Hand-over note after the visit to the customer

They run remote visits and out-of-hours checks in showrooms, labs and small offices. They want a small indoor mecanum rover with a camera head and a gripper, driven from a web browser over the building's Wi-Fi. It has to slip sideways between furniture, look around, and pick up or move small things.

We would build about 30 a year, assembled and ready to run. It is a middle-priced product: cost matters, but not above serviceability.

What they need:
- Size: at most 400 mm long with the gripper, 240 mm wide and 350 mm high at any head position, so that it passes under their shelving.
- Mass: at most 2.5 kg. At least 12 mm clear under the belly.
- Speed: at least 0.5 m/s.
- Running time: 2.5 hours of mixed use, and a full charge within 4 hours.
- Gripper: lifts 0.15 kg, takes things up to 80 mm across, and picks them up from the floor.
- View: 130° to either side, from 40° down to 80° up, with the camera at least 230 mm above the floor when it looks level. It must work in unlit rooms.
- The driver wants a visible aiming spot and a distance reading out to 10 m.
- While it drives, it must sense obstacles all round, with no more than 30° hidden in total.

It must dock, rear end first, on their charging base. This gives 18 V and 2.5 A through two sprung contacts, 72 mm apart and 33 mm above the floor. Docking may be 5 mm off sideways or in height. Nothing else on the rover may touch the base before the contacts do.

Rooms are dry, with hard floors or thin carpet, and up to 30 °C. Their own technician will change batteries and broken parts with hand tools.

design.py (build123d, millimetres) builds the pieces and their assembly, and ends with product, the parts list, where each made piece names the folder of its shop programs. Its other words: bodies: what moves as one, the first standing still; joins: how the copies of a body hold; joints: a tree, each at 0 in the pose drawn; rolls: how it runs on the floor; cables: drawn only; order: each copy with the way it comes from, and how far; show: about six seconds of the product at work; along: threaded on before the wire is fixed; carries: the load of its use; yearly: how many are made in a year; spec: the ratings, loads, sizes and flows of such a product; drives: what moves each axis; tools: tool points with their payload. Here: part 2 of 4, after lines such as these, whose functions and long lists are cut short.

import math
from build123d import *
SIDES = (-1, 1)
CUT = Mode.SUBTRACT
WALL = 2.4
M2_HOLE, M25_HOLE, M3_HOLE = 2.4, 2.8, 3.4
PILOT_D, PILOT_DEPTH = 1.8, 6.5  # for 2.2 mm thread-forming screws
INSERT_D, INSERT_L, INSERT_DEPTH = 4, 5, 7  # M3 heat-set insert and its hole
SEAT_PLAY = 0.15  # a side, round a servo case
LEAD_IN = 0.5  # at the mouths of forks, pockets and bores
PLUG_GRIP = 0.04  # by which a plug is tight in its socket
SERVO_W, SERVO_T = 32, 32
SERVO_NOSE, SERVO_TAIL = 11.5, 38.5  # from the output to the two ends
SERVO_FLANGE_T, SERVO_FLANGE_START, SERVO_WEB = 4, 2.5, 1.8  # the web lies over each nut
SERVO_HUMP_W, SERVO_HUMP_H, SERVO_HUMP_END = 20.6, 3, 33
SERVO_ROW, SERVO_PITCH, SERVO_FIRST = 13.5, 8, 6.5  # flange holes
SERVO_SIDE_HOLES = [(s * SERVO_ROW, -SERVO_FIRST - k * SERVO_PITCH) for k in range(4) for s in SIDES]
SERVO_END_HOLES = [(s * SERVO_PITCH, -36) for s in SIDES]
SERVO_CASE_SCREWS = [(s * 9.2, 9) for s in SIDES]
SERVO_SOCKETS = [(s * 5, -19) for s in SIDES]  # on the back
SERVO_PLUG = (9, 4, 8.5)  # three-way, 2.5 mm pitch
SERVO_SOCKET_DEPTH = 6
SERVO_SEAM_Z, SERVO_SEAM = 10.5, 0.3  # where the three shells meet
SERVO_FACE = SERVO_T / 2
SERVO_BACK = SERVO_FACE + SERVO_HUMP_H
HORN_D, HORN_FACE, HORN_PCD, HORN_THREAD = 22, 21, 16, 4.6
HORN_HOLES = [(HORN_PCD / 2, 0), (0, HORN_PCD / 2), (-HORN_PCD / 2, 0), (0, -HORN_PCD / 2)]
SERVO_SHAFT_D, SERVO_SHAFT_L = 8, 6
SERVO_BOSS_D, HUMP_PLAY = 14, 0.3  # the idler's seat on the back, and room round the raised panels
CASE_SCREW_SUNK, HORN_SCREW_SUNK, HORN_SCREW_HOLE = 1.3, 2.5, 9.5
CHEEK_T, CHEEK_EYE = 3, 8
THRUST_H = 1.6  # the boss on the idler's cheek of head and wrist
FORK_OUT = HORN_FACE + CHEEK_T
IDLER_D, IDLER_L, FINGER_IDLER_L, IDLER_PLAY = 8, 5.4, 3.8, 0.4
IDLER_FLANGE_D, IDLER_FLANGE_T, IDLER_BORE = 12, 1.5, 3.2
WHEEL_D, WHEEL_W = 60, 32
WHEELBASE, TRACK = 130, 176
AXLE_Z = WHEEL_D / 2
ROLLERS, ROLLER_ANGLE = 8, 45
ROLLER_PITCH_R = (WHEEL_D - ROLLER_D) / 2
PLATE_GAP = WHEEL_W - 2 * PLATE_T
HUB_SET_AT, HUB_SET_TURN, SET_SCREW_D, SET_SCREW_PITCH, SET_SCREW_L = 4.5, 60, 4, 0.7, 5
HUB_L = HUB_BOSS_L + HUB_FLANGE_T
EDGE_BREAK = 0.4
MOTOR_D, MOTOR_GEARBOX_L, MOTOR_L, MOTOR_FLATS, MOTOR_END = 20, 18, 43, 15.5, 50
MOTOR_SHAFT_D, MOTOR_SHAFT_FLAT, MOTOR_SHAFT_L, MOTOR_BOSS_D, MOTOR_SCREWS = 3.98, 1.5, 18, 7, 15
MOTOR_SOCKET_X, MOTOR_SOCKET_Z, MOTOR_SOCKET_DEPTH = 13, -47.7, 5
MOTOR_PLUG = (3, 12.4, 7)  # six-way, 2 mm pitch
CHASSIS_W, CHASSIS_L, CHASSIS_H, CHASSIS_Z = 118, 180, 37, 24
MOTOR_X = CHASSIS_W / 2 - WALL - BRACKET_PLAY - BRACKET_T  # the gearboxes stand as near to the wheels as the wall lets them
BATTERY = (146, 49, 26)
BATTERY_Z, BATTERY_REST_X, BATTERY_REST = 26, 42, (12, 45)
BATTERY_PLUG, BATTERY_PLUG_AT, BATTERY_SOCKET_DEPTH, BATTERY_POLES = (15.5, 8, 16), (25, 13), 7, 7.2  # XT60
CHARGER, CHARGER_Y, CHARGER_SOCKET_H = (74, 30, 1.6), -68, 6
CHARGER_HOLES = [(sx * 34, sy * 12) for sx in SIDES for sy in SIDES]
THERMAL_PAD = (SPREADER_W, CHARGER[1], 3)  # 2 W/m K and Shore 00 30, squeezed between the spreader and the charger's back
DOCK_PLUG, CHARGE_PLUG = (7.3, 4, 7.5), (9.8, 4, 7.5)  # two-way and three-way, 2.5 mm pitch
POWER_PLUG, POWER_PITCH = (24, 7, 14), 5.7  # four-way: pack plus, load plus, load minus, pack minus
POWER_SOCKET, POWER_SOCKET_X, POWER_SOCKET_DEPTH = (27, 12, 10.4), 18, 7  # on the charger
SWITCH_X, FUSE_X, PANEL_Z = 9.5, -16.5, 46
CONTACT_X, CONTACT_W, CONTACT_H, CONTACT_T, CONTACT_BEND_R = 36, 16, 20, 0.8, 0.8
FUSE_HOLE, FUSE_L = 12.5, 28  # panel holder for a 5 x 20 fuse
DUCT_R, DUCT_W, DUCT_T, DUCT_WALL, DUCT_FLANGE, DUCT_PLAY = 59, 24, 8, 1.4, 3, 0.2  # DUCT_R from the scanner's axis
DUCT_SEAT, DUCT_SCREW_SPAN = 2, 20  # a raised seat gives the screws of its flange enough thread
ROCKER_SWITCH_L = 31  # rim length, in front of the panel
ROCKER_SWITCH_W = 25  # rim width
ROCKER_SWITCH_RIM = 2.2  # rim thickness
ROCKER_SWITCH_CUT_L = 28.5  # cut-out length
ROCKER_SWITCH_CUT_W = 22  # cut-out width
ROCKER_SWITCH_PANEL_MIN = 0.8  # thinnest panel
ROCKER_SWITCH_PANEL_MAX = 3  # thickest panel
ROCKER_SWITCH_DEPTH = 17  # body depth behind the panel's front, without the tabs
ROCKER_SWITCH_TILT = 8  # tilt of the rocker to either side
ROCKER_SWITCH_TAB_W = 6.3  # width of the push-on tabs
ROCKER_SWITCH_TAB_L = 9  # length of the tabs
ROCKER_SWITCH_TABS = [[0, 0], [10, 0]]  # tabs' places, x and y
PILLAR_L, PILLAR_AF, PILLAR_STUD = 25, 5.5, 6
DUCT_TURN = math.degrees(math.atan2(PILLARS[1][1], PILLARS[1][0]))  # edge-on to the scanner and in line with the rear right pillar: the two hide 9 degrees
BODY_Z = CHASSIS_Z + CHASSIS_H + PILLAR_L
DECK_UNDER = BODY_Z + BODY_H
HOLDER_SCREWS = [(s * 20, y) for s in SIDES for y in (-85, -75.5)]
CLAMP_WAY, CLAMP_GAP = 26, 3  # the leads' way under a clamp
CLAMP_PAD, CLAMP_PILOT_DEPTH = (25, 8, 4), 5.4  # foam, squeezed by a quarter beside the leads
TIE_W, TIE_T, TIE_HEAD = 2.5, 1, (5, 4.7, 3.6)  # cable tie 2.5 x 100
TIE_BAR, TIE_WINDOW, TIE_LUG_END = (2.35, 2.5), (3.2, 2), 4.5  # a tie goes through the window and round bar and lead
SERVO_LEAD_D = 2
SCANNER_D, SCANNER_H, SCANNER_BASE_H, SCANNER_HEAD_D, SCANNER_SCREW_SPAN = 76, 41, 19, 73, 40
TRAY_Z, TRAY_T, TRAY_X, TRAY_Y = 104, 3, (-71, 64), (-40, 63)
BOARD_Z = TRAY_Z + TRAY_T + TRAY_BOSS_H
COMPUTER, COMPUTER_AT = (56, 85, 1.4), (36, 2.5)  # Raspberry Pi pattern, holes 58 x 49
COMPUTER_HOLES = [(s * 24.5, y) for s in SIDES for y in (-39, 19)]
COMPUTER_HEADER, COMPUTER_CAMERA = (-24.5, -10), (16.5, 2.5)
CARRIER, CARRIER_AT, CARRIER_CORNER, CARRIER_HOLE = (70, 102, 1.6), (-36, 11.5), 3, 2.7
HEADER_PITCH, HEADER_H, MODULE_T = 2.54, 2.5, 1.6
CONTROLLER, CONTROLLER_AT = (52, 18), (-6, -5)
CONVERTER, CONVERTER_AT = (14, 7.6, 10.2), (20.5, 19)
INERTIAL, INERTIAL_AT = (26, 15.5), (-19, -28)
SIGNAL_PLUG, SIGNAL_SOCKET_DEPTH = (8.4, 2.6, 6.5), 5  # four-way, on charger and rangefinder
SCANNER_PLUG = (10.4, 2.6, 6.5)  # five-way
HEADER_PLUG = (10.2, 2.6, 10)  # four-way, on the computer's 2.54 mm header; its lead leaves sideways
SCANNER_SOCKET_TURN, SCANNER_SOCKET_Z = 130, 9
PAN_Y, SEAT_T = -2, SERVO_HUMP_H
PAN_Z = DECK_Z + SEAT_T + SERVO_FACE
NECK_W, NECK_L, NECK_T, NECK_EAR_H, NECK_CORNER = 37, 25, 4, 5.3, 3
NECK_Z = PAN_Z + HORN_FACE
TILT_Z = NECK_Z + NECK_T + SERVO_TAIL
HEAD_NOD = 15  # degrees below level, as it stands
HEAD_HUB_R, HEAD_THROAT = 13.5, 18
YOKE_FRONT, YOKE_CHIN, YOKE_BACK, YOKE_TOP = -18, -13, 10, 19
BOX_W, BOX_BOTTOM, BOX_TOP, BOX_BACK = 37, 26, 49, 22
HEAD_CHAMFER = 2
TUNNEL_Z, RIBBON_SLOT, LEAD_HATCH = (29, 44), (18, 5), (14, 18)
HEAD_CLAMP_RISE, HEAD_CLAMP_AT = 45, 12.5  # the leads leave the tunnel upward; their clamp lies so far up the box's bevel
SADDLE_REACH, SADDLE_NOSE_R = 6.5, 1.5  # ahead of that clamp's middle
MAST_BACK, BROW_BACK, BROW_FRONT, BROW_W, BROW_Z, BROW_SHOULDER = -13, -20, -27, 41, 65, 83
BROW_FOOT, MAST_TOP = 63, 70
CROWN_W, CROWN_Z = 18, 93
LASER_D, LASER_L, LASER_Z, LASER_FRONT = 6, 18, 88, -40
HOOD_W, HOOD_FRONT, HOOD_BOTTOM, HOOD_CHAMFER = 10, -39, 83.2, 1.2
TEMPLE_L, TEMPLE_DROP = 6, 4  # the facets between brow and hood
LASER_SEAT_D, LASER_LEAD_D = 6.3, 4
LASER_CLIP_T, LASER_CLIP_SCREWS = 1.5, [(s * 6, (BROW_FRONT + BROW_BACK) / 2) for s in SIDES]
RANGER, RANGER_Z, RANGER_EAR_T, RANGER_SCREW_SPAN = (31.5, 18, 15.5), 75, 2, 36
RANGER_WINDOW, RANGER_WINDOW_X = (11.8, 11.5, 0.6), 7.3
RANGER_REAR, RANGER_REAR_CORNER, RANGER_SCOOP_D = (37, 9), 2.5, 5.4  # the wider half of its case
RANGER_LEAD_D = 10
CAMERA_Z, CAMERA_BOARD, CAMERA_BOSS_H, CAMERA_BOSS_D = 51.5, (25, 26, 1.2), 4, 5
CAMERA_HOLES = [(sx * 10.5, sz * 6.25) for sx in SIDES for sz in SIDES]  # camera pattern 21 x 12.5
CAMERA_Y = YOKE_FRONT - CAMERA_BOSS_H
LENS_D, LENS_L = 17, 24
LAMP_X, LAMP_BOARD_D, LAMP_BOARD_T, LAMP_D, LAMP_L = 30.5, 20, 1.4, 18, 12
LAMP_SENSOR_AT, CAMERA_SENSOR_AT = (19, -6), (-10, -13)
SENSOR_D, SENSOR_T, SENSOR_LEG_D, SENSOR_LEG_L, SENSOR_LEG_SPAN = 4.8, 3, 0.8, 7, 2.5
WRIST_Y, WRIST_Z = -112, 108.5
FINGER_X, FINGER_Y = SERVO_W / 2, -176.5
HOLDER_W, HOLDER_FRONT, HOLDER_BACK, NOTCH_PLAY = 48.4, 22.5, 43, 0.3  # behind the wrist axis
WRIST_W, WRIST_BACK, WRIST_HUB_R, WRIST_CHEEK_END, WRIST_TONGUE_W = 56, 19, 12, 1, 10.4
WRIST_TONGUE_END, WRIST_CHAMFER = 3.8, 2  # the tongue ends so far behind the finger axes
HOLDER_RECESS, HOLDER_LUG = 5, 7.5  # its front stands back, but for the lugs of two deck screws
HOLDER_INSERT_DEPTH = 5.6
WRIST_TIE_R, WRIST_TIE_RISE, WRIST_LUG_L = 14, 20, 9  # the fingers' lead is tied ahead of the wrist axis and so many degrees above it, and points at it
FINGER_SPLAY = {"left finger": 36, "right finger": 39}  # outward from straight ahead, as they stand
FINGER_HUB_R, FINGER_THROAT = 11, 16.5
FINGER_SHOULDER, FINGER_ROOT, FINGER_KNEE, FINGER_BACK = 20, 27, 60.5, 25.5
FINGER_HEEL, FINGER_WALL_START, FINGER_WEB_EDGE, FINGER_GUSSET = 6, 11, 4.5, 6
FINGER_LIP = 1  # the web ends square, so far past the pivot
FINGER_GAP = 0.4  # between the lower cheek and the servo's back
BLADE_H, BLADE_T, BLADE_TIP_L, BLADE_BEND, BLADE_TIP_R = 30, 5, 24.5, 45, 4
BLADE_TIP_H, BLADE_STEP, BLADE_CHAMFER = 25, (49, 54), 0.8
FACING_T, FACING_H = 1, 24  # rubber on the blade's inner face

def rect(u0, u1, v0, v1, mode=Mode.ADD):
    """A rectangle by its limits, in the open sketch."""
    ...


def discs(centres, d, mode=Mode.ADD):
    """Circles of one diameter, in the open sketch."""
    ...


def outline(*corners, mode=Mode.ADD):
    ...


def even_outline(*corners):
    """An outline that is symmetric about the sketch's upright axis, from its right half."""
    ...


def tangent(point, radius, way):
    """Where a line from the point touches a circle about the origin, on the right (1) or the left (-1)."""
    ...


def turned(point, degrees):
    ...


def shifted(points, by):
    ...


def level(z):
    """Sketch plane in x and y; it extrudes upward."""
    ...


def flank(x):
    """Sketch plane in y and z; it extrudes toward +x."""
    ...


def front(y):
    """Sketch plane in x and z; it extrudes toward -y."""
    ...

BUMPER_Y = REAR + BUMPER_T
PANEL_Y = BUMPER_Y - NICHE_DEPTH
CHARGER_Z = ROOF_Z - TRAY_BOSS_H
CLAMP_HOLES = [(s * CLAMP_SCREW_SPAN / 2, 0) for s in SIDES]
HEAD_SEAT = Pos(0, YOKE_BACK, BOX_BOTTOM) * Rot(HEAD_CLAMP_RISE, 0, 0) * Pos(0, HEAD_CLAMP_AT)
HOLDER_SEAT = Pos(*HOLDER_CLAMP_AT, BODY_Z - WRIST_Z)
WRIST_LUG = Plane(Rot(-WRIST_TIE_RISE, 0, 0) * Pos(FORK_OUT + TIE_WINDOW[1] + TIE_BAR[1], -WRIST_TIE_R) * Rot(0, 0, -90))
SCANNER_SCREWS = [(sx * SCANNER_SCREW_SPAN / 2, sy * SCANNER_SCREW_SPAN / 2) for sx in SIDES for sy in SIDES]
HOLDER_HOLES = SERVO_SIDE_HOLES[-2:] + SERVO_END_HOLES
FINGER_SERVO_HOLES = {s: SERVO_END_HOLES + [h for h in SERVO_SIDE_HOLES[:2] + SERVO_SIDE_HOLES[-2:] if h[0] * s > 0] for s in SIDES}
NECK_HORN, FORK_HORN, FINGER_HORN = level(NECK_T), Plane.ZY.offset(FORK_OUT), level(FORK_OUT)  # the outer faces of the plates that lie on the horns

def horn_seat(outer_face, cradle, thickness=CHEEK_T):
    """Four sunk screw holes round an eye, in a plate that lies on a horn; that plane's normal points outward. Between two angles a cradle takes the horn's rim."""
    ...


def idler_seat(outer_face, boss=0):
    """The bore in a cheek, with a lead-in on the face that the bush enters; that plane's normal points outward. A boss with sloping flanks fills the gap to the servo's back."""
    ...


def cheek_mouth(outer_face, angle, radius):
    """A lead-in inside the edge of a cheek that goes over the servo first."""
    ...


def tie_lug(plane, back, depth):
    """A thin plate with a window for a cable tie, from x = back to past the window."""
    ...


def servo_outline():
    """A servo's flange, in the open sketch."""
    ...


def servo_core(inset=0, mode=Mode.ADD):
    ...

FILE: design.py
def make_head_shell():
    """The tilt axis is x; drawn level."""
    fore, aft = (YOKE_CHIN, YOKE_TOP), (YOKE_BACK, YOKE_TOP)
    slope, tip = math.tan(math.radians(HEAD_CLAMP_RISE)), (HEAD_SEAT * Pos(0, -SADDLE_REACH, CLAMP_GAP)).position
    with BuildPart() as head:
        with BuildSketch(flank(0)):  # cheeks
            Circle(HEAD_HUB_R)
            outline(tangent(fore, HEAD_HUB_R, 1), fore, (YOKE_FRONT, BOX_BOTTOM), (aft[0], BOX_BOTTOM), aft, tangent(aft, HEAD_HUB_R, -1))
        extrude(amount=FORK_OUT, both=True)
        with BuildSketch(front(0)):
            even_outline((HORN_FACE, -HEAD_HUB_R), (FORK_OUT, -HEAD_HUB_R), (FORK_OUT, YOKE_TOP), (BOX_W / 2, BOX_BOTTOM))
            rect(-HORN_FACE, HORN_FACE, -HEAD_HUB_R, HEAD_THROAT, CUT)
        extrude(amount=BOX_BACK, both=True, mode=Mode.INTERSECT)
        with BuildSketch(flank(0)):  # cable box and mast
            outline((YOKE_FRONT, BOX_BOTTOM), (BOX_BACK, BOX_BOTTOM), (BOX_BACK, BOX_TOP - HEAD_CHAMFER), (BOX_BACK - HEAD_CHAMFER, BOX_TOP), (MAST_BACK, BOX_TOP),
                    (MAST_BACK, BROW_FOOT), (BROW_BACK, MAST_TOP), (BROW_BACK, BROW_FOOT), (YOKE_FRONT, BROW_FOOT))
        extrude(amount=BOX_W / 2, both=True)
        with BuildSketch(front(BOX_BACK)):  # bevels along the box's top
            with Locations(*[(s * BOX_W / 2, BOX_TOP) for s in SIDES]):
                RegularPolygon(HEAD_CHAMFER, 4)
        extrude(amount=BOX_BACK - MAST_BACK, mode=CUT)
        with BuildSketch(front(BROW_BACK)):  # brow
            even_outline((BOX_W / 2, BROW_FOOT), (BROW_W / 2, BROW_Z), (BROW_W / 2, BROW_SHOULDER), (CROWN_W / 2, CROWN_Z))
        extrude(amount=BROW_BACK - BROW_FRONT)
        with BuildSketch(front(BROW_FRONT)):  # facets from the brow to the hood
            even_outline((BROW_W / 2 - HOOD_CHAMFER, HOOD_BOTTOM), (CROWN_W / 2, CROWN_Z - HOOD_CHAMFER))
        with BuildSketch(front(BROW_FRONT - TEMPLE_L)):
            even_outline((CROWN_W / 2, HOOD_BOTTOM), (HOOD_W / 2 - HOOD_CHAMFER, CROWN_Z - TEMPLE_DROP))
        loft(ruled=True)
        with BuildSketch(level(CROWN_Z)):  # the laser's hood
            even_outline((HOOD_W / 2, HOOD_FRONT), (HOOD_W / 2, BROW_FRONT - (CROWN_W - HOOD_W) / 2), (CROWN_W / 2, BROW_FRONT))
        extrude(amount=HOOD_BOTTOM - CROWN_Z)
        chamfer(head.edges().filter_by(Axis.Y).group_by(Axis.Z)[-1].sort_by(Axis.Y)[:2], HOOD_CHAMFER)
        with BuildSketch(front(YOKE_FRONT)):
            discs(shifted(CAMERA_HOLES, (0, CAMERA_Z)), CAMERA_BOSS_D)
        extrude(amount=CAMERA_BOSS_H)
        with BuildSketch(front(CAMERA_Y)):
            discs(shifted(CAMERA_HOLES, (0, CAMERA_Z)), PILOT_D)
        extrude(amount=-PILOT_DEPTH, mode=CUT)
        with BuildSketch(front(BROW_FRONT)):
            discs([(s * RANGER_SCREW_SPAN / 2, RANGER_Z) for s in SIDES], PILOT_D)
        extrude(amount=BROW_FRONT - BROW_BACK, mode=CUT)
        with BuildSketch(front(LASER_FRONT + LASER_L)):
            discs([(0, LASER_Z)], LASER_SEAT_D)
        extrude(amount=LASER_L, mode=CUT)
        with BuildSketch(level(CROWN_Z)):  # screw holes of the laser's clip
            discs(LASER_CLIP_SCREWS, PILOT_D)
        extrude(amount=-PILOT_DEPTH, mode=CUT)
        with BuildSketch(front(BROW_BACK)):  # ways for the leads
            discs([(0, LASER_Z)], LASER_LEAD_D)
            discs([(0, RANGER_Z)], RANGER_LEAD_D)
        extrude(amount=BROW_BACK - BROW_FRONT, mode=CUT)
        with BuildSketch(front(BOX_BACK)):
            rect(-CLAMP_WAY / 2, CLAMP_WAY / 2, *TUNNEL_Z)
        extrude(amount=BOX_BACK - YOKE_FRONT - WALL, mode=CUT)
        with BuildSketch(front(YOKE_FRONT + WALL)):
            rect(-RIBBON_SLOT[0] / 2, RIBBON_SLOT[0] / 2, TUNNEL_Z[0], TUNNEL_Z[0] + RIBBON_SLOT[1])
        extrude(amount=WALL, mode=CUT)
        with BuildSketch(level(BOX_TOP)):
            RectangleRounded(*LEAD_HATCH, 2)
        extrude(amount=TUNNEL_Z[1] - BOX_TOP, mode=CUT)
        with BuildSketch(flank(0)) as saddle:  # against which the clamp presses the leads
            outline((tip.Y, tip.Z), (BOX_BACK, tip.Z + (BOX_BACK - tip.Y) * slope), (BOX_BACK, TUNNEL_Z[1]), (YOKE_BACK, TUNNEL_Z[1]))
            fillet(saddle.vertices().sort_by(Axis.Y)[0], SADDLE_NOSE_R)
        extrude(amount=CLAMP_WAY / 2, both=True)
        with BuildSketch(flank(0)):  # the clamp's seat
            outline((YOKE_BACK, BOX_BOTTOM), (BOX_BACK, BOX_BOTTOM), (BOX_BACK, BOX_BOTTOM + (BOX_BACK - YOKE_BACK) * slope))
        extrude(amount=BOX_W / 2, both=True, mode=CUT)
        with BuildSketch(flank(0)):  # the floor ends before it
            rect(YOKE_BACK, BOX_BACK, BOX_BOTTOM, TUNNEL_Z[0])
        extrude(amount=CLAMP_WAY / 2, both=True, mode=CUT)
        with BuildSketch(Plane(HEAD_SEAT)):
            discs(CLAMP_HOLES, PILOT_D)
        extrude(amount=CLAMP_PILOT_DEPTH, mode=CUT)
        horn_seat(FORK_HORN, (-70, 70))
        idler_seat(flank(FORK_OUT), THRUST_H)
        cheek_mouth(FORK_HORN, 180, HEAD_HUB_R)
        cheek_mouth(flank(FORK_OUT), -90, HEAD_HUB_R)
    return head.part


def make_laser_clip():
    """Screwed to the head's crown, it keeps the laser in its seat; drawn in the head's coordinates."""
    with BuildPart() as clip:
        with BuildSketch(level(CROWN_Z)):
            even_outline((HOOD_W / 2, LASER_FRONT - LASER_CLIP_T), (HOOD_W / 2, BROW_FRONT - (CROWN_W - HOOD_W) / 2), (CROWN_W / 2, BROW_FRONT), (CROWN_W / 2, BROW_BACK))
            discs(LASER_CLIP_SCREWS, M2_HOLE, CUT)
        extrude(amount=LASER_CLIP_T)
        with BuildSketch(front(LASER_FRONT)):  # the beam leaves through its hole
            rect(-HOOD_W / 2, HOOD_W / 2, HOOD_BOTTOM, CROWN_Z + LASER_CLIP_T)
            discs([(0, LASER_Z)], LASER_LEAD_D, CUT)
        extrude(amount=LASER_CLIP_T)
    return clip.part


def make_servo_holder():
    """Holds the wrist servo under the deck; the wrist axis is x."""
    gap, top = SERVO_FACE + SEAT_PLAY, DECK_UNDER - WRIST_Z
    with BuildPart() as holder:
        with BuildSketch(front(HOLDER_BACK)):
            rect(-HOLDER_W / 2, HOLDER_W / 2, BODY_Z - WRIST_Z, top)
        extrude(amount=HOLDER_BACK - HOLDER_FRONT)
        with BuildSketch(front(SERVO_TAIL + SEAT_PLAY)):
            Rectangle(2 * gap, SERVO_W + 4 * SEAT_PLAY)
        extrude(amount=SERVO_TAIL, mode=CUT)
        with BuildSketch(front(HOLDER_FRONT + HOLDER_RECESS)):
            rect(-HOLDER_W / 2, HOLDER_W / 2, BODY_Z - WRIST_Z, top)
            for s in SIDES:
                rect(s * gap, s * HOLDER_W / 2, top - HOLDER_LUG, top, CUT)
        extrude(amount=HOLDER_RECESS, mode=CUT)
        with BuildSketch(front(HOLDER_FRONT + HOLDER_RECESS + LEAD_IN)):
            Rectangle(2 * gap, SERVO_W + 4 * SEAT_PLAY)
        extrude(amount=LEAD_IN, taper=-45, mode=CUT)
        with BuildSketch(front(SERVO_HUMP_END + HUMP_PLAY)):
            Rectangle(2 * (SERVO_BACK + HUMP_PLAY), SERVO_HUMP_W + 2 * HUMP_PLAY)
        extrude(amount=SERVO_TAIL, mode=CUT)
        with BuildSketch(flank(0)):
            discs([(-y, z) for z, y in HOLDER_HOLES], M2_HOLE)
        extrude(amount=HOLDER_W / 2, both=True, mode=CUT)
        with BuildSketch(level(top)):
            discs(shifted(HOLDER_SCREWS, (0, -WRIST_Y)), INSERT_D)
        extrude(amount=-HOLDER_INSERT_DEPTH, mode=CUT)
        with BuildSketch(Plane(HOLDER_SEAT)):  # the way of the gripper's leads, and the screw holes of their clamp
            Rectangle(CLAMP_WAY, HOLDER_BACK)
        extrude(amount=CLAMP_GAP, mode=CUT)
        with BuildSketch(Plane(HOLDER_SEAT)):
            discs(CLAMP_HOLES, PILOT_D)
        extrude(amount=CLAMP_PILOT_DEPTH, mode=CUT)
    return holder.part


def make_wrist_bracket():
    """Straddles the wrist servo and joins the two finger servos; the wrist axis is x."""
    axes = FINGER_Y - WRIST_Y
    seat, gap = axes + SERVO_TAIL + SEAT_PLAY, SERVO_FACE + SEAT_PLAY
    with BuildPart() as wrist:
        with BuildSketch():  # back and joining plates; the back's bevels run on into the cheeks
            even_outline((WRIST_TONGUE_W / 2, axes + WRIST_TONGUE_END), (WRIST_TONGUE_W / 2, axes + SERVO_HUMP_END + HUMP_PLAY), (WRIST_W / 2, axes + SERVO_HUMP_END + HUMP_PLAY),
                         (WRIST_W / 2, -WRIST_BACK - WRIST_CHAMFER), (FORK_OUT, WRIST_CHAMFER - WRIST_BACK), (FORK_OUT, -WRIST_BACK))
            discs([(s * FINGER_X - x, axes - y) for s in SIDES for x, y in FINGER_SERVO_HOLES[s]], M2_HOLE, CUT)
        extrude(amount=SERVO_BACK, both=True)
        with BuildSketch(front(seat)):
            Rectangle(WRIST_W, 2 * gap)
        extrude(amount=SERVO_TAIL, mode=CUT)
        chamfer(wrist.edges().group_by(Axis.Y)[0].filter_by(Axis.X).sort_by(Axis.Z)[1:3], LEAD_IN)
        for x in (-FORK_OUT, HORN_FACE):  # cheeks
            with BuildSketch(flank(x)):
                corners = [(-WRIST_CHEEK_END, s * SERVO_BACK) for s in SIDES]
                Circle(WRIST_HUB_R)
                outline((-WRIST_BACK, -SERVO_BACK), corners[0], tangent(corners[0], WRIST_HUB_R, 1), tangent(corners[1], WRIST_HUB_R, -1), corners[1], (-WRIST_BACK, SERVO_BACK))
            extrude(amount=CHEEK_T)
        tie_lug(WRIST_LUG, WRIST_LUG_L, TIE_BAR[1] + TIE_WINDOW[1] + WALL)
        horn_seat(FORK_HORN, (-160, -20))
        idler_seat(flank(FORK_OUT), THRUST_H)
        cheek_mouth(FORK_HORN, 90, WRIST_HUB_R)
        cheek_mouth(flank(FORK_OUT), 0, WRIST_HUB_R)
    return wrist.part


def blade_line(depth):
    """Knee and tip of a line that runs this deep under the finger's back."""
    knee = (FINGER_KNEE - depth * math.tan(math.radians(BLADE_BEND / 2)), FINGER_BACK - depth)
    return knee, *shifted([turned((BLADE_TIP_L, -depth), -BLADE_BEND)], (FINGER_KNEE, FINGER_BACK))


def make_finger_left():
    """It turns about z and reaches along x, with its back at +y."""
    palm, edge, heel = FINGER_BACK - BLADE_T, (FINGER_ROOT, FINGER_WEB_EDGE), (FINGER_HEEL, FINGER_BACK)
    low = -SERVO_BACK - FINGER_GAP
    with BuildPart() as finger:
        with BuildSketch():  # root and blade
            Circle(FINGER_HUB_R)
            outline(tangent(edge, FINGER_HUB_R, -1), edge, (FINGER_ROOT, FINGER_BACK), heel, tangent(heel, FINGER_HUB_R, 1))
            outline((FINGER_ROOT, FINGER_BACK), (FINGER_ROOT, palm - FINGER_GUSSET), (FINGER_ROOT + FINGER_GUSSET, palm), *blade_line(BLADE_T), *reversed(blade_line(0)))
        extrude(amount=FORK_OUT, both=True)
        with BuildSketch(front(0)):  # it steps down from the fork to the blade
            blade = [(FINGER_ROOT, BLADE_H / 2), (BLADE_STEP[0], BLADE_H / 2), (BLADE_STEP[1], BLADE_TIP_H / 2), (FINGER_KNEE + BLADE_TIP_L, BLADE_TIP_H / 2)]
            outline((-FINGER_HUB_R, FORK_OUT), (FINGER_SHOULDER, FORK_OUT), *blade, *[(x, -z) for x, z in reversed(blade)], (FINGER_SHOULDER, low - CHEEK_T), (-FINGER_HUB_R, low - CHEEK_T))
        extrude(amount=FINGER_BACK, both=True, mode=Mode.INTERSECT)
        with BuildSketch(level(low)):
            Circle(FINGER_THROAT)
            rect(-FINGER_THROAT, FINGER_WALL_START, 0, FINGER_BACK)
            rect(0, FINGER_ROOT, -FINGER_THROAT, -FINGER_LIP)
        extrude(amount=HORN_FACE - low, mode=CUT)
        tip = finger.faces().sort_by(Axis((0, 0, 0), (*turned((1, 0), -BLADE_BEND), 0)))[-1]
        fillet(tip.edges().sort_by(SortBy.LENGTH)[:2], BLADE_TIP_R)
        back = finger.faces().filter_by(Axis((0, 0, 0), (*turned((0, 1), -BLADE_BEND), 0))).sort_by_distance((FINGER_KNEE + BLADE_TIP_L, FINGER_BACK, 0))[0]
        chamfer(back.edges().sort_by(Axis.X)[1:], BLADE_CHAMFER)
        underside = Plane((0, 0, low - CHEEK_T), (1, 0, 0), (0, 0, -1))
        horn_seat(FINGER_HORN, (-20, 80))
        idler_seat(underside)
        for cheek in (FINGER_HORN, underside):
            cheek_mouth(cheek, 180, FINGER_HUB_R)
    return finger.part


def make_finger_right():
    with BuildPart() as finger:
        add(mirror(make_finger_left(), Plane.XZ, mode=Mode.PRIVATE))
    return finger.part


def make_finger_facing():
    """Rubber on the blade, in the left finger's coordinates; turned over, it fits the right one."""
    start, palm = FINGER_ROOT + FINGER_GUSSET, FINGER_BACK - BLADE_T
    with BuildPart() as facing:
        with BuildSketch():
            outline((start, palm), (start, palm - FACING_T), *blade_line(BLADE_T + FACING_T), *reversed(blade_line(BLADE_T)))
        extrude(amount=FACING_H / 2, both=True)
        tip = facing.faces().sort_by(Axis((0, 0, 0), (*turned((1, 0), -BLADE_BEND), 0)))[-1]
        fillet(tip.edges().sort_by(SortBy.LENGTH)[:2], BLADE_TIP_R)
    return facing.part


def make_idler_bush(length=IDLER_L):
    """Screwed to a servo's back, which lies on z = 0; a fork's cheek turns on it."""
    bore, shank, flange, top, c = IDLER_BORE / 2, IDLER_D / 2, IDLER_FLANGE_D / 2, length + IDLER_FLANGE_T, EDGE_BREAK
    with BuildPart() as bush:
        with BuildSketch(Plane.XZ):
            outline((bore, 0), (shank - c, 0), (shank, c), (shank, length), (flange, length), (flange, top), (bore, top))
        revolve(axis=Axis.Z)
    return bush.part


def make_finger_bush():
    return make_idler_bush(FINGER_IDLER_L)


# ---------------------------------------------------------------- Bought units, by their outer shapes and mountings


def make_servo_case():
    hump, nut = SERVO_HUMP_W / 2, 4.1
    with BuildPart() as case:
        with BuildSketch():
            servo_core()
        extrude(amount=SERVO_FACE, both=True)
        for s in SIDES:
            with BuildSketch(level(s * SERVO_SEAM_Z)):
                servo_core()
                servo_core(SERVO_SEAM, CUT)
            extrude(amount=SERVO_SEAM / 2, both=True, mode=CUT)
            with BuildSketch(level(s * SERVO_FACE)):  # flange
                servo_outline()
            extrude(amount=-s * SERVO_FLANGE_T)
            with BuildSketch(level(s * SERVO_FACE)):
                discs(SERVO_SIDE_HOLES + SERVO_END_HOLES, 2.1)
            extrude(amount=-s * 6.5, mode=CUT)
            with BuildSketch(level(s * (SERVO_FACE - SERVO_WEB))):  # pockets for M2 nuts
                with Locations(*SERVO_SIDE_HOLES):
                    Rectangle(5, nut)
                with Locations(*SERVO_END_HOLES):
                    Rectangle(nut, 5)
            extrude(amount=-s * (SERVO_FLANGE_T - SERVO_WEB), mode=CUT)
            with BuildSketch(level(s * SERVO_FACE)):
                rect(-hump, hump, -SERVO_HUMP_END, -SERVO_FIRST - 0.5)
                if s > 0:
                    Circle(HORN_D / 2 + 0.5, mode=CUT)
                else:
                    SlotCenterPoint((0, -4), (0, 0), SERVO_BOSS_D)  # the idler's seat
            extrude(amount=s * SERVO_HUMP_H)
        chamfer(case.faces().sort_by(Axis.Z)[-1].edges().filter_by(GeomType.LINE), 0.6)
        with BuildSketch(level(SERVO_FACE)):
            Circle(SERVO_SHAFT_D / 2 + 0.05)
            discs(SERVO_CASE_SCREWS, 1.6)
        extrude(amount=-SERVO_SHAFT_L - 0.2, mode=CUT)
        with BuildSketch(level(SERVO_FACE)):
            discs(SERVO_CASE_SCREWS, 3.4)
        extrude(amount=-CASE_SCREW_SUNK, mode=CUT)
        with BuildSketch(level(-SERVO_BACK)):
            Circle(1.5)
            with Locations(*SERVO_SOCKETS):
                keyed(*SERVO_PLUG[:2])
        extrude(amount=SERVO_SOCKET_DEPTH, mode=CUT)
    return case.part


def make_servo_horn():
    with BuildPart() as horn:
        with BuildSketch(level(SERVO_FACE + 0.2)):
            Circle(HORN_D / 2)
            discs(HORN_HOLES, 2, CUT)
        extrude(amount=HORN_FACE - SERVO_FACE - 0.2)
        with BuildSketch(level(SERVO_FACE + 0.2)):
            Circle(SERVO_SHAFT_D / 2)
        extrude(amount=-SERVO_SHAFT_L - 0.2)
        with BuildSketch(level(HORN_FACE)):  # for its centre screw
            Circle(3.3)
        extrude(amount=-HORN_SCREW_SUNK, mode=CUT)
        with BuildSketch(level(HORN_FACE)):
            Circle(1.5)
        extrude(amount=-HORN_SCREW_HOLE, mode=CUT)
    return horn.part


def keyed(length, width):
    """A plug's section with its polarising rib, in the open sketch."""
    Rectangle(length, width)
    rect(-0.8, 0.8, 0, width / 2 + 0.6)


def make_plug(length, width, height):
    """It seats on z = 0, and its lead leaves at the top."""
    with BuildPart() as plug:
        with BuildSketch():
            keyed(length + PLUG_GRIP, width)
        extrude(amount=height)
    return plug.part


def make_gearmotor():
    with BuildPart() as motor:
        with BuildSketch():
            Circle(MOTOR_D / 2)
        extrude(amount=-MOTOR_GEARBOX_L)
        chamfer(motor.edges().filter_by(GeomType.CIRCLE), EDGE_BREAK)
        with BuildSketch():
            Circle(MOTOR_BOSS_D / 2)
        extrude(amount=0.6)
        with BuildSketch(level(-MOTOR_GEARBOX_L)):
            Circle(MOTOR_D / 2 - 0.2)
            Rectangle(MOTOR_D, MOTOR_FLATS, mode=Mode.INTERSECT)
        extrude(amount=MOTOR_GEARBOX_L - MOTOR_L)
        with BuildSketch(level(0.6)):
            Circle(2.02)
            discs([(s * MOTOR_SCREWS / 2, 0) for s in SIDES], 2.5)
        extrude(amount=-5.8, mode=CUT)
    return motor.part


def motor_socket():
    return Plane((MOTOR_SOCKET_X - MOTOR_SOCKET_DEPTH, 0, MOTOR_SOCKET_Z), (0, 1, 0), (1, 0, 0))


def make_motor_encoder():
    """Board, Hall sensors, magnet disc and socket on the motor's rear."""
    with BuildPart() as encoder:
        with BuildSketch(level(-MOTOR_L)):
            Circle(MOTOR_D / 2)
            rect(0, MOTOR_SOCKET_X, -7.2, 7.2)
        extrude(amount=-2)
        with BuildSketch(level(-MOTOR_L - 2)):
            Circle(4.5)
            rect(MOTOR_SOCKET_X - MOTOR_SOCKET_DEPTH - 1, MOTOR_SOCKET_X, -7.2, 7.2)
        extrude(amount=MOTOR_L + 2 - MOTOR_END)
        with BuildSketch(level(-MOTOR_L - 2)):
            with PolarLocations(7, 2, 135, 180):
                Rectangle(1.5, 4)
        extrude(amount=-3)
        with BuildSketch(motor_socket()):
            keyed(MOTOR_PLUG[1], MOTOR_PLUG[0])
        extrude(amount=MOTOR_SOCKET_DEPTH, mode=CUT)
    return encoder.part


def make_motor_shaft():
    with BuildPart() as shaft:
        with BuildSketch(level(-5)):
            Circle(MOTOR_SHAFT_D / 2)
        extrude(amount=MOTOR_SHAFT_L + 5)
        chamfer(shaft.edges().sort_by(Axis.Z)[-1], 0.3)
        with BuildSketch(level(2)):
            rect(MOTOR_SHAFT_FLAT, MOTOR_SHAFT_D, -2, 2)
        extrude(amount=MOTOR_SHAFT_L, mode=CUT)
    return shaft.part


def battery_socket():
    return Plane((BATTERY_PLUG_AT[0], BATTERY[1] / 2 - BATTERY_SOCKET_DEPTH, BATTERY_PLUG_AT[1]), (1, 0, 0), (0, 1, 0))


def make_battery():
    with BuildPart() as pack:
        with BuildSketch():
            RectangleRounded(BATTERY[0], BATTERY[1], 3)
        extrude(amount=BATTERY[2])
        chamfer(pack.faces().filter_by(Axis.Z).edges(), 1)
        with BuildSketch(battery_socket()):
            keyed(*BATTERY_PLUG[:2])
        extrude(amount=BATTERY_SOCKET_DEPTH, mode=CUT)
        with BuildSketch(PACK_CHARGE_SOCKET):
            keyed(*CHARGE_PLUG[:2])
        extrude(amount=SIGNAL_SOCKET_DEPTH, mode=CUT)
    return pack.part


def make_charger():
    """Its board lies on z = 0; the sockets for contacts, status, the pack's sense lead and power face -y."""
    width, depth, t = CHARGER
    with BuildPart() as charger:
        with BuildSketch():
            RectangleRounded(width, depth, 2)
            discs(CHARGER_HOLES, 2.4, CUT)
        extrude(amount=t)
        with BuildSketch(level(t)):
            rect(-28, 4, -depth / 2, 7 - depth / 2)
        extrude(amount=CHARGER_SOCKET_H)
        with BuildSketch(level(t)):
            with Locations((POWER_SOCKET_X, (POWER_SOCKET[1] - depth) / 2)):
                Rectangle(*POWER_SOCKET[:2])
        extrude(amount=POWER_SOCKET[2])
        with BuildSketch(level(t)):  # choke and capacitors
            rect(-18, -6, -2, 10)
            discs([(-12 + s * 11, 4) for s in SIDES], 6.3)
        extrude(amount=7.7)
        with BuildSketch(level(t)):  # the pack's two switching transistors and its shunt
            with Locations((POWER_SOCKET_X, 4)), GridLocations(8, 0, 3, 1):
                Rectangle(5, 6)
        extrude(amount=1)
        with BuildSketch(CHARGER_POWER_SOCKET):
            keyed(*POWER_PLUG[:2])
        extrude(amount=POWER_SOCKET_DEPTH, mode=CUT)
        for mouth, plug in zip(CHARGER_SOCKETS, (DOCK_PLUG, SIGNAL_PLUG, CHARGE_PLUG)):
            with BuildSketch(mouth):
                keyed(*plug[:2])
            extrude(amount=SIGNAL_SOCKET_DEPTH, mode=CUT)
    return charger.part


def make_thermal_pad():
    """Leads the charger's heat into the spreader, and insulates its solder joints from it."""
    with BuildPart() as pad:
        with BuildSketch():
            Rectangle(*THERMAL_PAD[:2])
        extrude(amount=THERMAL_PAD[2])
    return pad.part


def signal_socket(at, outward, lengthwise):
    """The floor of a small socket whose mouth lies at that point."""
    return Plane(at, lengthwise, outward).offset(-SIGNAL_SOCKET_DEPTH)


SCANNER_SOCKET = signal_socket((*turned((SCANNER_D / 2, 0), SCANNER_SOCKET_TURN), SCANNER_SOCKET_Z), *[(*turned(way, SCANNER_SOCKET_TURN), 0) for way in ((1, 0), (0, 1))])
COMPUTER_SOCKET = signal_socket((COMPUTER_HEADER[0], COMPUTER_HEADER[1] - 18, COMPUTER[2] + 8.5), (0, 0, 1), (0, 1, 0))
RANGER_SOCKET = signal_socket((0, 0, 0), (0, 0, -1), (1, 0, 0))
PACK_CHARGE_SOCKET = signal_socket((-BATTERY_PLUG_AT[0], -BATTERY[1] / 2, BATTERY_PLUG_AT[1]), (0, -1, 0), (1, 0, 0))
CHARGER_SOCKETS = [signal_socket((x, -CHARGER[1] / 2, CHARGER[2] + CHARGER_SOCKET_H / 2), (0, -1, 0), (1, 0, 0)) for x in (-12, -1, -22)]
CHARGER_POWER_SOCKET = Plane((POWER_SOCKET_X, POWER_SOCKET_DEPTH - CHARGER[1] / 2, CHARGER[2] + POWER_SOCKET[2] / 2), (1, 0, 0), (0, -1, 0))


def make_scanner_base():
    with BuildPart() as base:
        with BuildSketch():
            Circle(SCANNER_D / 2)
        extrude(amount=SCANNER_BASE_H)
        chamfer(base.edges().sort_by(Axis.Z)[0], 1)
        with BuildSketch():
            discs(SCANNER_SCREWS, 3)
        extrude(amount=6, mode=CUT)
        with BuildSketch(level(SCANNER_BASE_H)):
            Circle(15.05)
        extrude(amount=-8, mode=CUT)
        with BuildSketch(SCANNER_SOCKET):
            keyed(*SCANNER_PLUG[:2])
        extrude(amount=SIGNAL_SOCKET_DEPTH, mode=CUT)
    return base.part

def make_scanner_head():
    with BuildPart() as head:
        with BuildSketch(level(SCANNER_BASE_H + 0.5)):
            Circle(SCANNER_HEAD_D / 2)
        extrude(amount=SCANNER_H - SCANNER_BASE_H - 0.5)
        fillet(head.edges().sort_by(Axis.Z)[-1], 4)
        with BuildSketch(level(SCANNER_BASE_H + 0.5)):
            Circle(15)
        extrude(amount=-8.4)
        with BuildSketch(front(4 - SCANNER_HEAD_D / 2)):  # windows of laser and receiver
            discs([(s * 11, SCANNER_H - 10.5) for s in SIDES], 10)
        extrude(amount=4, mode=CUT)
    return head.part


def make_computer():
    with BuildPart() as computer:
        with BuildSketch():
            RectangleRounded(COMPUTER[0], COMPUTER[1], 3)
            discs(COMPUTER_HOLES, 2.75, CUT)
        extrude(amount=COMPUTER[2])
        for at, size, height in ((COMPUTER_HEADER, (5, 51), 8.5), (COMPUTER_CAMERA, (22, 4), 5.5), ((-3, -15), (14, 14), 1.4), ((0, -39), (22, 4), 5.5), ((-6, 12), (9, 9), 1)):
            with BuildSketch(level(COMPUTER[2])):
                with Locations(at):
                    Rectangle(*size)
            extrude(amount=height)
        with BuildSketch(COMPUTER_SOCKET):
            keyed(*HEADER_PLUG[:2])
        extrude(amount=SIGNAL_SOCKET_DEPTH, mode=CUT)
    return computer.part


def make_computer_ports():
    """Two USB stacks and the network socket."""
    end = COMPUTER[1] / 2 + 2
    with BuildPart() as ports:
        with BuildSketch(level(COMPUTER[2])):
            rect(-26, 26, end - 17, end - 16)
        extrude(amount=1)
        for x, width, length, height in ((-19, 13.2, 17, 15.6), (-1, 13.2, 17, 15.6), (17.75, 16, 21, 13.5)):
            with BuildSketch(level(COMPUTER[2])):
                rect(x - width / 2, x + width / 2, end - length, end)
            extrude(amount=height)
        with BuildSketch(front(end)):
            with Locations(*[(x, COMPUTER[2] + z) for x in (-19, -1) for z in (3.8, 12)]):
                Rectangle(12, 5)
            rect(11.75, 23.75, COMPUTER[2] + 3, COMPUTER[2] + 11)
        extrude(amount=9, mode=CUT)
    return ports.part


def make_module(size, headers, chips):
    """A small board on its pin headers (middle, length, width), with its larger parts (middle, length, width, height)."""
    with BuildPart() as module:
        with BuildSketch():
            for at, length, width in headers:
                with Locations(at):
                    Rectangle(length, width)
        extrude(amount=HEADER_H)
        with BuildSketch(level(HEADER_H)):
            Rectangle(*size)
        extrude(amount=MODULE_T)
        for at, length, width, height in chips:
            with BuildSketch(level(HEADER_H + MODULE_T)):
                with Locations(at):
                    Rectangle(length, width)
            extrude(amount=height)
    return module.part


def make_controller():
    return make_module(CONTROLLER, [((0, s * 3 * HEADER_PITCH), 20 * HEADER_PITCH, HEADER_PITCH) for s in SIDES], [((4, 0), 7, 7, 1.4), ((-22, 0), 8, 7.6, 3.8), ((20, 0), 4, 6, 2)])


def make_converter():
    with BuildPart() as converter:
        with BuildSketch():
            RectangleRounded(CONVERTER[0], CONVERTER[1], 0.5)
        extrude(amount=CONVERTER[2])
    return converter.part


def make_inertial_board():
    return make_module(INERTIAL, [((0, 2.5 * HEADER_PITCH), 10 * HEADER_PITCH, HEADER_PITCH)], [((0, -1), 3, 3, 1), ((8, -1), 3, 1.6, 1.1)])


def make_camera():
    """Its back lies on z = 0 and it looks along z; the ribbon leaves at -y."""
    width, height, t = CAMERA_BOARD
    with BuildPart() as camera:
        with BuildSketch():
            with Locations((0, -3)):
                RectangleRounded(width + 1, height, 1.5)
            discs(CAMERA_HOLES, 2.4, CUT)
        extrude(amount=t)
        with BuildSketch(level(t)):  # M12 lens holder
            Rectangle(14, 14)
        extrude(amount=4)
        with BuildSketch(level(t)):  # socket of the day and night filter
            with Locations((CAMERA_SENSOR_AT[0] + 6, CAMERA_SENSOR_AT[1])):
                Rectangle(5, 3.5)
        extrude(amount=3)
        with BuildSketch():
            rect(-10, 10, -3 - height / 2, 2 - height / 2)
        extrude(amount=-2.5)
        with BuildSketch(Plane.XZ):
            with BuildLine():
                r = LENS_D / 2
                rim = Polyline((0, t), (7, t), (7, 12), (6, 12), (6, 14), (r - 0.5, 14), (r - 0.5, 16.5), (6, 16.5), (6, 17.5), (r - 1, 17.5), (r - 1, LENS_L - 2), (r - 2, LENS_L - 1.2), (5, LENS_L - 1.2), (4.6, LENS_L - 1.8), (0, LENS_L - 1.8))
                Line(rim @ 1, rim @ 0)
            make_face()
        revolve(axis=Axis.Z)
    return camera.part


def make_camera_lens():
    with BuildPart() as lens:
        with BuildSketch(Plane.XZ):
            with BuildLine():
                Polyline((0, LENS_L), (0, LENS_L - 1.8), (4.4, LENS_L - 1.8))
                RadiusArc((4.4, LENS_L - 1.8), (0, LENS_L), -6.3)
            make_face()
        revolve(axis=Axis.Z)
    return lens.part


def make_lamp_board():
    """In the camera's coordinates, lying on its board at +x."""
    half = LAMP_BOARD_D / 2
    with BuildPart() as board:
        with BuildSketch():
            discs([(LAMP_X, 0)], LAMP_BOARD_D)
            outline((LAMP_X, -half), (LAMP_X, half), (15, half), (13.5, half - 1.4), (8, half - 1.4), (8, 1.4 - half), (13.5, 1.4 - half), (15, -half))
            discs(CAMERA_HOLES[2:], 2.4, CUT)
        extrude(amount=LAMP_BOARD_T)
        with BuildSketch(level(LAMP_BOARD_T)):  # trimmer
            with Locations((LAMP_SENSOR_AT[0] - 1, -LAMP_SENSOR_AT[1] - 1)):
                Rectangle(3.5, 3.5)
        extrude(amount=1.6)
    return board.part


def make_lamp_lens():
    r = LAMP_D / 2
    with BuildPart() as lens:
        with BuildSketch(Plane.XZ):
            with BuildLine():
                Polyline((0, LAMP_L - 1.5), (0, 0), (r, 0), (r, LAMP_L - 0.4), (r - 0.4, LAMP_L), (r - 1.2, LAMP_L), (4, LAMP_L - 4.5))
                RadiusArc((4, LAMP_L - 4.5), (0, LAMP_L - 1.5), -4.2)
            make_face()
        revolve(axis=Axis.Z)
    return lens.part


def make_light_sensor():
    """A photocell on its two legs."""
    with BuildPart() as sensor:
        with BuildSketch():
            discs([(0, s * SENSOR_LEG_SPAN / 2) for s in SIDES], SENSOR_LEG_D)
        extrude(amount=SENSOR_LEG_L)
        with BuildSketch(level(SENSOR_LEG_L)):
            Circle(SENSOR_D / 2)
        extrude(amount=SENSOR_T)
        fillet(sensor.edges().sort_by(Axis.Z)[-1], 1.2)
    return sensor.part


def make_rangefinder():
    """Its back lies on z = 0 and it looks along z."""
    width, depth, height = RANGER
    with BuildPart() as ranger:
        with BuildSketch():
            RectangleRounded(width, height, 4)
        extrude(amount=depth)
        chamfer(ranger.edges().group_by(Axis.Z)[-1], 0.5)
        with BuildSketch() as rear:
            Rectangle(RANGER_REAR[0], height)
            chamfer(rear.vertices(), RANGER_REAR_CORNER)
        extrude(amount=RANGER_REAR[1])
        with BuildSketch():  # scoops over the screws
            discs([(s * RANGER_SCREW_SPAN / 2, 0) for s in SIDES], RANGER_SCOOP_D)
        extrude(amount=RANGER_REAR[1], mode=CUT)
        with BuildSketch():
            RectangleRounded(BROW_W, height - 3, 2)
            discs([(s * RANGER_SCREW_SPAN / 2, 0) for s in SIDES], 2.4, CUT)
        extrude(amount=RANGER_EAR_T)
        with BuildSketch(level(depth)):
            with GridLocations(2 * RANGER_WINDOW_X, 0, 2, 1):
                RectangleRounded(*RANGER_WINDOW[:2], 2.5)
        extrude(amount=-2 * RANGER_WINDOW[2], mode=CUT)
        with BuildSketch(RANGER_SOCKET):
            keyed(*SIGNAL_PLUG[:2])
        extrude(amount=SIGNAL_SOCKET_DEPTH, mode=CUT)
    return ranger.part


def make_rangefinder_window():
    with BuildPart() as window:
        with BuildSketch():
            RectangleRounded(*RANGER_WINDOW[:2], 2.5)
        extrude(amount=RANGER_WINDOW[2])
    return window.part


def make_laser():
    with BuildPart() as laser:
        with BuildSketch():
            Circle(LASER_D / 2)
        extrude(amount=LASER_L)
        chamfer(laser.edges().filter_by(GeomType.CIRCLE), 0.3)
        with BuildSketch(level(LASER_L)):
            Circle(1.5)
        extrude(amount=-3, mode=CUT)
    return laser.part


def make_rocker_switch_housing():
    with BuildPart() as housing:
        with Locations((0, 0, ROCKER_SWITCH_RIM / 2)):
            Box(ROCKER_SWITCH_L, ROCKER_SWITCH_W, ROCKER_SWITCH_RIM)
        fillet(housing.edges().filter_by(Axis.Z), 1)
        chamfer(housing.faces().sort_by(Axis.Z)[-1].edges(), 0.5)
        with Locations((0, 0, -ROCKER_SWITCH_DEPTH / 2)):
            Box(ROCKER_SWITCH_CUT_L - 0.3, ROCKER_SWITCH_CUT_W - 0.3, ROCKER_SWITCH_DEPTH)
        with BuildSketch(Plane.XZ):  # snap wedges at both ends; their slopes take every panel thickness
            end = ROCKER_SWITCH_CUT_L / 2 - 0.2
            Polygon((end, -ROCKER_SWITCH_PANEL_MIN), (end + 0.75, -ROCKER_SWITCH_PANEL_MAX - 0.4), (end, -ROCKER_SWITCH_DEPTH * 0.65), align=None)
            mirror(about=Plane.YZ)
        extrude(amount=ROCKER_SWITCH_CUT_W * 0.22, both=True)
        with Locations((0, 0, -2.5 - ROCKER_SWITCH_L / 10)):  # well for the rocker
            Box(ROCKER_SWITCH_CUT_L - 2.3, ROCKER_SWITCH_CUT_W - 1.7, ROCKER_SWITCH_L, align=(Align.CENTER, Align.CENTER, Align.MIN), mode=Mode.SUBTRACT)
        with Locations(Location((0, 0, ROCKER_SWITCH_RIM / 2), (90, 0, 0))):
            Cylinder(0.65, ROCKER_SWITCH_CUT_W - 0.8, mode=Mode.SUBTRACT)  # the rocker's pivots snap in here
        with Locations(*[(x, y, -ROCKER_SWITCH_DEPTH - ROCKER_SWITCH_TAB_L / 2) for x, y in ROCKER_SWITCH_TABS]):
            Box(0.8, ROCKER_SWITCH_TAB_W, ROCKER_SWITCH_TAB_L)
        with Locations(*[Location((x, y, -ROCKER_SWITCH_DEPTH - ROCKER_SWITCH_TAB_L * 0.6), (0, 90, 0)) for x, y in ROCKER_SWITCH_TABS]):
            Cylinder(ROCKER_SWITCH_TAB_W / 7, 2, mode=Mode.SUBTRACT)
    return housing.part


def make_rocker_switch_rocker():
    r, slope = ROCKER_SWITCH_CUT_L / 2 - 1.3, math.tan(math.radians(ROCKER_SWITCH_TILT))
    top = ROCKER_SWITCH_RIM / 2 + 0.3  # height of the V's bottom above the pivot
    with BuildPart() as level:
        with BuildSketch(Plane.XZ):
            Circle(r)
            Polygon((0, top), (r, top + r * slope), (r, -2), (-r, -2), (-r, top + r * slope), align=None, mode=Mode.INTERSECT)
        extrude(amount=ROCKER_SWITCH_CUT_W / 2 - 1, both=True)
        with Locations(Location((0, 0, 0), (90, 0, 0))):
            Cylinder(0.6, ROCKER_SWITCH_CUT_W - 0.9)
        with BuildSketch(Plane(Location((0.55 * r, 0, top + 0.55 * r * slope), (0, -ROCKER_SWITCH_TILT, 0)))):
            Rectangle(r * 0.4, 0.6)  # I: on
        extrude(amount=-0.2, mode=Mode.SUBTRACT)
        with BuildSketch(Plane(Location((-0.55 * r, 0, top + 0.55 * r * slope), (0, ROCKER_SWITCH_TILT, 0)))):
            Circle(r * 0.2)  # O: off
            Circle(r * 0.2 - 0.5, mode=Mode.SUBTRACT)
        extrude(amount=-0.2, mode=Mode.SUBTRACT)
    with BuildPart() as rocker:
        with Locations(Location((0, 0, ROCKER_SWITCH_RIM / 2), (0, -ROCKER_SWITCH_TILT, 0))):
            add(level.part)
    return rocker.part


def make_fuse_holder():
    """Its collar seats on z = 0; M12 x 1 below it."""
    with BuildPart() as holder:
        with BuildSketch(Plane.XZ):
            outline((0, 7), (5, 7), (5.5, 6.5), (5.5, 2), (7.5, 2), (7.5, 0), (6, 0), (6, -9), (4.5, -9), (4.5, 4 - FUSE_L), (0, 4 - FUSE_L))
        revolve(axis=Axis.Z)
        with BuildSketch(level(4 - FUSE_L)):
            with GridLocations(6, 0, 2, 1):
                Rectangle(0.6, 3)
        extrude(amount=-4)
        with BuildSketch(level(7)):
            Rectangle(8, 1.2)
        extrude(amount=-1.5, mode=CUT)
    return holder.part


def make_pillar():
    with BuildPart() as pillar:
        with BuildSketch():
            RegularPolygon(PILLAR_AF / 2, 6, major_radius=False)
        extrude(amount=PILLAR_L)
        with BuildSketch(level(PILLAR_L)):
            Circle(1.5)
        extrude(amount=PILLAR_STUD)
        with BuildSketch():
            Circle(1.5)
        extrude(amount=8, mode=CUT)
    return pillar.part


# ---------------------------------------------------------------- Standard parts

# Thread diameter, head diameter, height of its rim, head height, diameter of its top, key
PAN_HEAD = {1.6: (1.6, 3.2, 0.55, 1.3, 2, 0), 2: (2, 4, 0.7, 1.6, 2.4, 0), 3: (3, 5.6, 1, 2.4, 3.2, 0)}
TAPPING_HEAD = (2.2, 4.2, 1, 1.8, 2.8, 0)
BUTTON_HEAD = {2.5: (2.5, 4.7, 0.3, 1.4, 1.9, 1.5), 3: (3, 5.7, 0.35, 1.65, 2.4, 2)}
CAP_HEAD = (3, 5.5, 2.7, 3, 5, 2.5)


def make_screw(head, length):
    d, across, rim, height, top, key = head
    with BuildPart() as screw:
        with BuildSketch(Plane.XZ):
            with BuildLine():
                Polyline((top / 2, height), (0, height), (0, -length), (0.38 * d, -length), (d / 2, 0.12 * d - length), (d / 2, 0), (across / 2, 0), (across / 2, rim))
                RadiusArc((across / 2, rim), (top / 2, height), -across / 2)
            make_face()
        revolve(axis=Axis.Z)
        with BuildSketch(level(height)):
            if key:
                RegularPolygon(key / 2, 6, major_radius=False)
            else:
                Rectangle(d, d / 4)
                Rectangle(d / 4, d)
        extrude(amount=-0.6 * height, mode=CUT)
    return screw.part


def make_set_screw():
    with BuildPart() as screw:
        with BuildSketch():
            Circle(SET_SCREW_D / 2)
        extrude(amount=-SET_SCREW_L)
        chamfer(screw.edges().sort_by(Axis.Z)[0], 0.45)
        with BuildSketch():
            RegularPolygon(1, 6, major_radius=False)
        extrude(amount=-2, mode=CUT)
    return screw.part


def make_nut(d, flats, height, collar=0):
    with BuildPart() as nut:
        with BuildSketch():
            RegularPolygon(flats / 2, 6, major_radius=False)
        extrude(amount=height)
        if collar:
            with BuildSketch(level(height)):
                Circle(0.47 * flats)
            extrude(amount=collar, taper=15)
        with BuildSketch():
            Circle(d / 2)
        extrude(amount=height + collar, mode=CUT)
    return nut.part


def make_cable_tie():
    """Drawn shut round a lug's bar and a servo's lead, with its tail cut off; the lead runs along x."""
    half, bar = TIE_BAR[0] / 2, TIE_BAR[1]
    with BuildPart() as tie:
        with BuildSketch(flank(0)) as strap:
            rect(-bar - TIE_T, SERVO_LEAD_D + TIE_T, -half - TIE_T, half + TIE_T)
            fillet(strap.vertices().group_by(Axis.X)[0], TIE_T)
            fillet(strap.vertices().group_by(Axis.X)[-1], SERVO_LEAD_D / 2 + TIE_T)
        extrude(amount=TIE_W / 2, both=True)
        with BuildSketch(level(half)):  # head
            with Locations((0, SERVO_LEAD_D / 2)):
                RectangleRounded(TIE_HEAD[1], TIE_HEAD[0], TIE_T)
        extrude(amount=TIE_HEAD[2])
        with BuildSketch(flank(0)) as eye:
            rect(-bar, SERVO_LEAD_D, -half, half)
            fillet(eye.vertices().group_by(Axis.X)[-1], SERVO_LEAD_D / 2)
        extrude(amount=TIE_W / 2, both=True, mode=CUT)
    return tie.part


def make_ring(bore, d, height):
    """A heat-set insert; a negative height runs to -z."""
    with BuildPart() as ring:
        with BuildSketch():
            Circle(d / 2)
            Circle(bore / 2, mode=CUT)
        extrude(amount=height)
    return ring.part


# ---------------------------------------------------------------- Places

UP, DOWN, AHEAD, ASTERN, LEFT, RIGHT = (0, 0, 1), (0, 0, -1), (0, -1, 0), (0, 1, 0), (1, 0, 0), (-1, 0, 0)
OVER = Rot(180, 0, 0)


def facing(origin, z_dir, x_dir=None):
    return Location(Plane(origin, x_dir=x_dir, z_dir=z_dir))


def standing(centres, z):
    return [Pos(x, y, z) for x, y in centres]


def hanging(centres, z):
    return [Pos(x, y, z) * OVER for x, y in centres]


def flange_screws(servo, holes, sides, grip):
    """Screws that pass so much of a bracket on their way into a servo's flanges."""
    return [servo * (standing if s > 0 else hanging)([hole], s * (SERVO_FACE + grip))[0] for s in sides for hole in holes]


def flange_nuts(servo, holes, sides):
    """Each lies under its web, with its x toward the mouth of its pocket."""
    mouth = lambda x, y: (0, -1, 0) if (x, y) in SERVO_END_HOLES else (x, 0, 0)
    return [servo * facing((x, y, s * (SERVO_FACE - SERVO_WEB)), (0, 0, -s), mouth(x, y)) for s in sides for x, y in holes]


# Wheels: name, side, end and turn. The top rollers point at the middle.
CORNERS = [("front left", 1, -1, 23), ("front right", -1, -1, 202), ("rear left", 1, 1, 240), ("rear right", -1, 1, 15)]
HANDS = [-side * end for _, side, end, _ in CORNERS]
WHEELS = [facing((side * TRACK / 2, end * WHEELBASE / 2, AXLE_Z), (side, 0, 0), UP) * Rot(0, 0, turn) for _, side, end, turn in CORNERS]
PLATES = [[wheel * flip * Pos(0, 0, PLATE_GAP / 2) for wheel, h in zip(WHEELS, HANDS) if h == hand for flip in (OVER, Rot(0, 0, 0))] for hand in (1, -1)]
ROLLER_PLACES = [wheel * Rot(0, 0, k * 360 / ROLLERS) * Pos(ROLLER_PITCH_R, 0, 0) * Rot(-hand * ROLLER_ANGLE, 0, 0) for wheel, hand in zip(WHEELS, HANDS) for k in range(ROLLERS)]
HUBS = [wheel * Pos(0, 0, -WHEEL_W / 2) for wheel in WHEELS]
SET_SCREWS = [hub * Rot(0, 0, HUB_SET_TURN) * facing((MOTOR_SHAFT_FLAT + SET_SCREW_L, 0, HUB_SET_AT - HUB_L), LEFT) for hub in HUBS]
MOTORS = [facing((side * MOTOR_X, end * WHEELBASE / 2, AXLE_Z), (side, 0, 0), (0, -end, 0)) for _, side, end, _ in CORNERS]
BRACKETS = [facing((side * MOTOR_X, end * WHEELBASE / 2, AXLE_Z), (side, 0, 0), (0, side, 0)) for _, side, end, _ in CORNERS]
SHAFTS = [wheel * Pos(0, 0, MOTOR_X - TRACK / 2) * Rot(0, 0, HUB_SET_TURN) for wheel in WHEELS]
MOTOR_PLUGS = [motor * Location(motor_socket()) for motor in MOTORS]

# Battery, charger and bumper
BATTERY_LEADS = Pos(0, 0, BATTERY_Z) * Location(battery_socket())
CHARGER_PLACE = Pos(0, CHARGER_Y, CHARGER_Z) * OVER
DOCK_PLUG_PLACE, STATUS_PLUG_PLACE, SENSE_PLUG_PLACE = (CHARGER_PLACE * Location(mouth) for mouth in CHARGER_SOCKETS)
CHARGE_PLUGS = [SENSE_PLUG_PLACE, Pos(0, 0, BATTERY_Z) * Location(PACK_CHARGE_SOCKET)]
POWER_PLUG_PLACE = CHARGER_PLACE * Location(CHARGER_POWER_SOCKET)
SWITCH = facing((SWITCH_X, PANEL_Y, PANEL_Z), ASTERN, LEFT)
FUSE = facing((FUSE_X, PANEL_Y, PANEL_Z), ASTERN, LEFT)
CONTACTS = [facing((s * CONTACT_X, BUMPER_Y, CHASSIS_Z), ASTERN, RIGHT) for s in SIDES]
DUCT = Rot(0, 0, DUCT_TURN) * Pos(DUCT_R, 0, BODY_Z + WALL + DUCT_SEAT)

# Tray and deck
SCANNER = Pos(0, 0, TRAY_Z) * OVER
SCANNER_PLUG_PLACE = SCANNER * Location(SCANNER_SOCKET)
COMPUTER_PLACE = Pos(*COMPUTER_AT, BOARD_Z)
COMPUTER_PLUG = COMPUTER_PLACE * Location(COMPUTER_SOCKET)
CARRIER_TOP = Pos(*CARRIER_AT, BOARD_Z + CARRIER[2])

# Servos: pan, head tilt, wrist, left finger, right finger; and the links on their horns
PAN_SERVO = Pos(0, PAN_Y, PAN_Z)
TILT_SERVO = facing((0, PAN_Y, TILT_Z), RIGHT, AHEAD)
WRIST_SERVO = facing((0, WRIST_Y, WRIST_Z), RIGHT, DOWN)
FINGER_SERVOS = [Pos(s * FINGER_X, FINGER_Y, WRIST_Z) * Rot(0, 0, 180) for s in (1, -1)]
SERVOS = [PAN_SERVO, TILT_SERVO, WRIST_SERVO, *FINGER_SERVOS]
NECK = Pos(0, PAN_Y, NECK_Z)
HEAD = Pos(0, PAN_Y, TILT_Z) * Rot(HEAD_NOD, 0, 0)
WRIST = Pos(0, WRIST_Y, WRIST_Z)
FINGERS = [Pos(s * FINGER_X, FINGER_Y, WRIST_Z) * Rot(0, 0, s * splay - 90) for s, splay in zip((1, -1), FINGER_SPLAY.values())]
HORNS = [PAN_SERVO, TILT_SERVO * Rot(0, 0, -HEAD_NOD), WRIST_SERVO, *FINGERS]
IDLERS = [servo * Pos(0, 0, -SERVO_BACK) * OVER for servo in SERVOS[1:]]
SERVO_PLUGS = [servo * Pos(x, y, SERVO_SOCKET_DEPTH - SERVO_BACK) * Rot(0, 180, 0) for servo in SERVOS for x, y in SERVO_SOCKETS]
del SERVO_PLUGS[9], SERVO_PLUGS[4], SERVO_PLUGS[3]  # the last servo of each chain has one lead
HOLDER_GRIP, NECK_GRIP = HOLDER_W / 2 - SERVO_FACE, NECK_W / 2 - SERVO_FACE
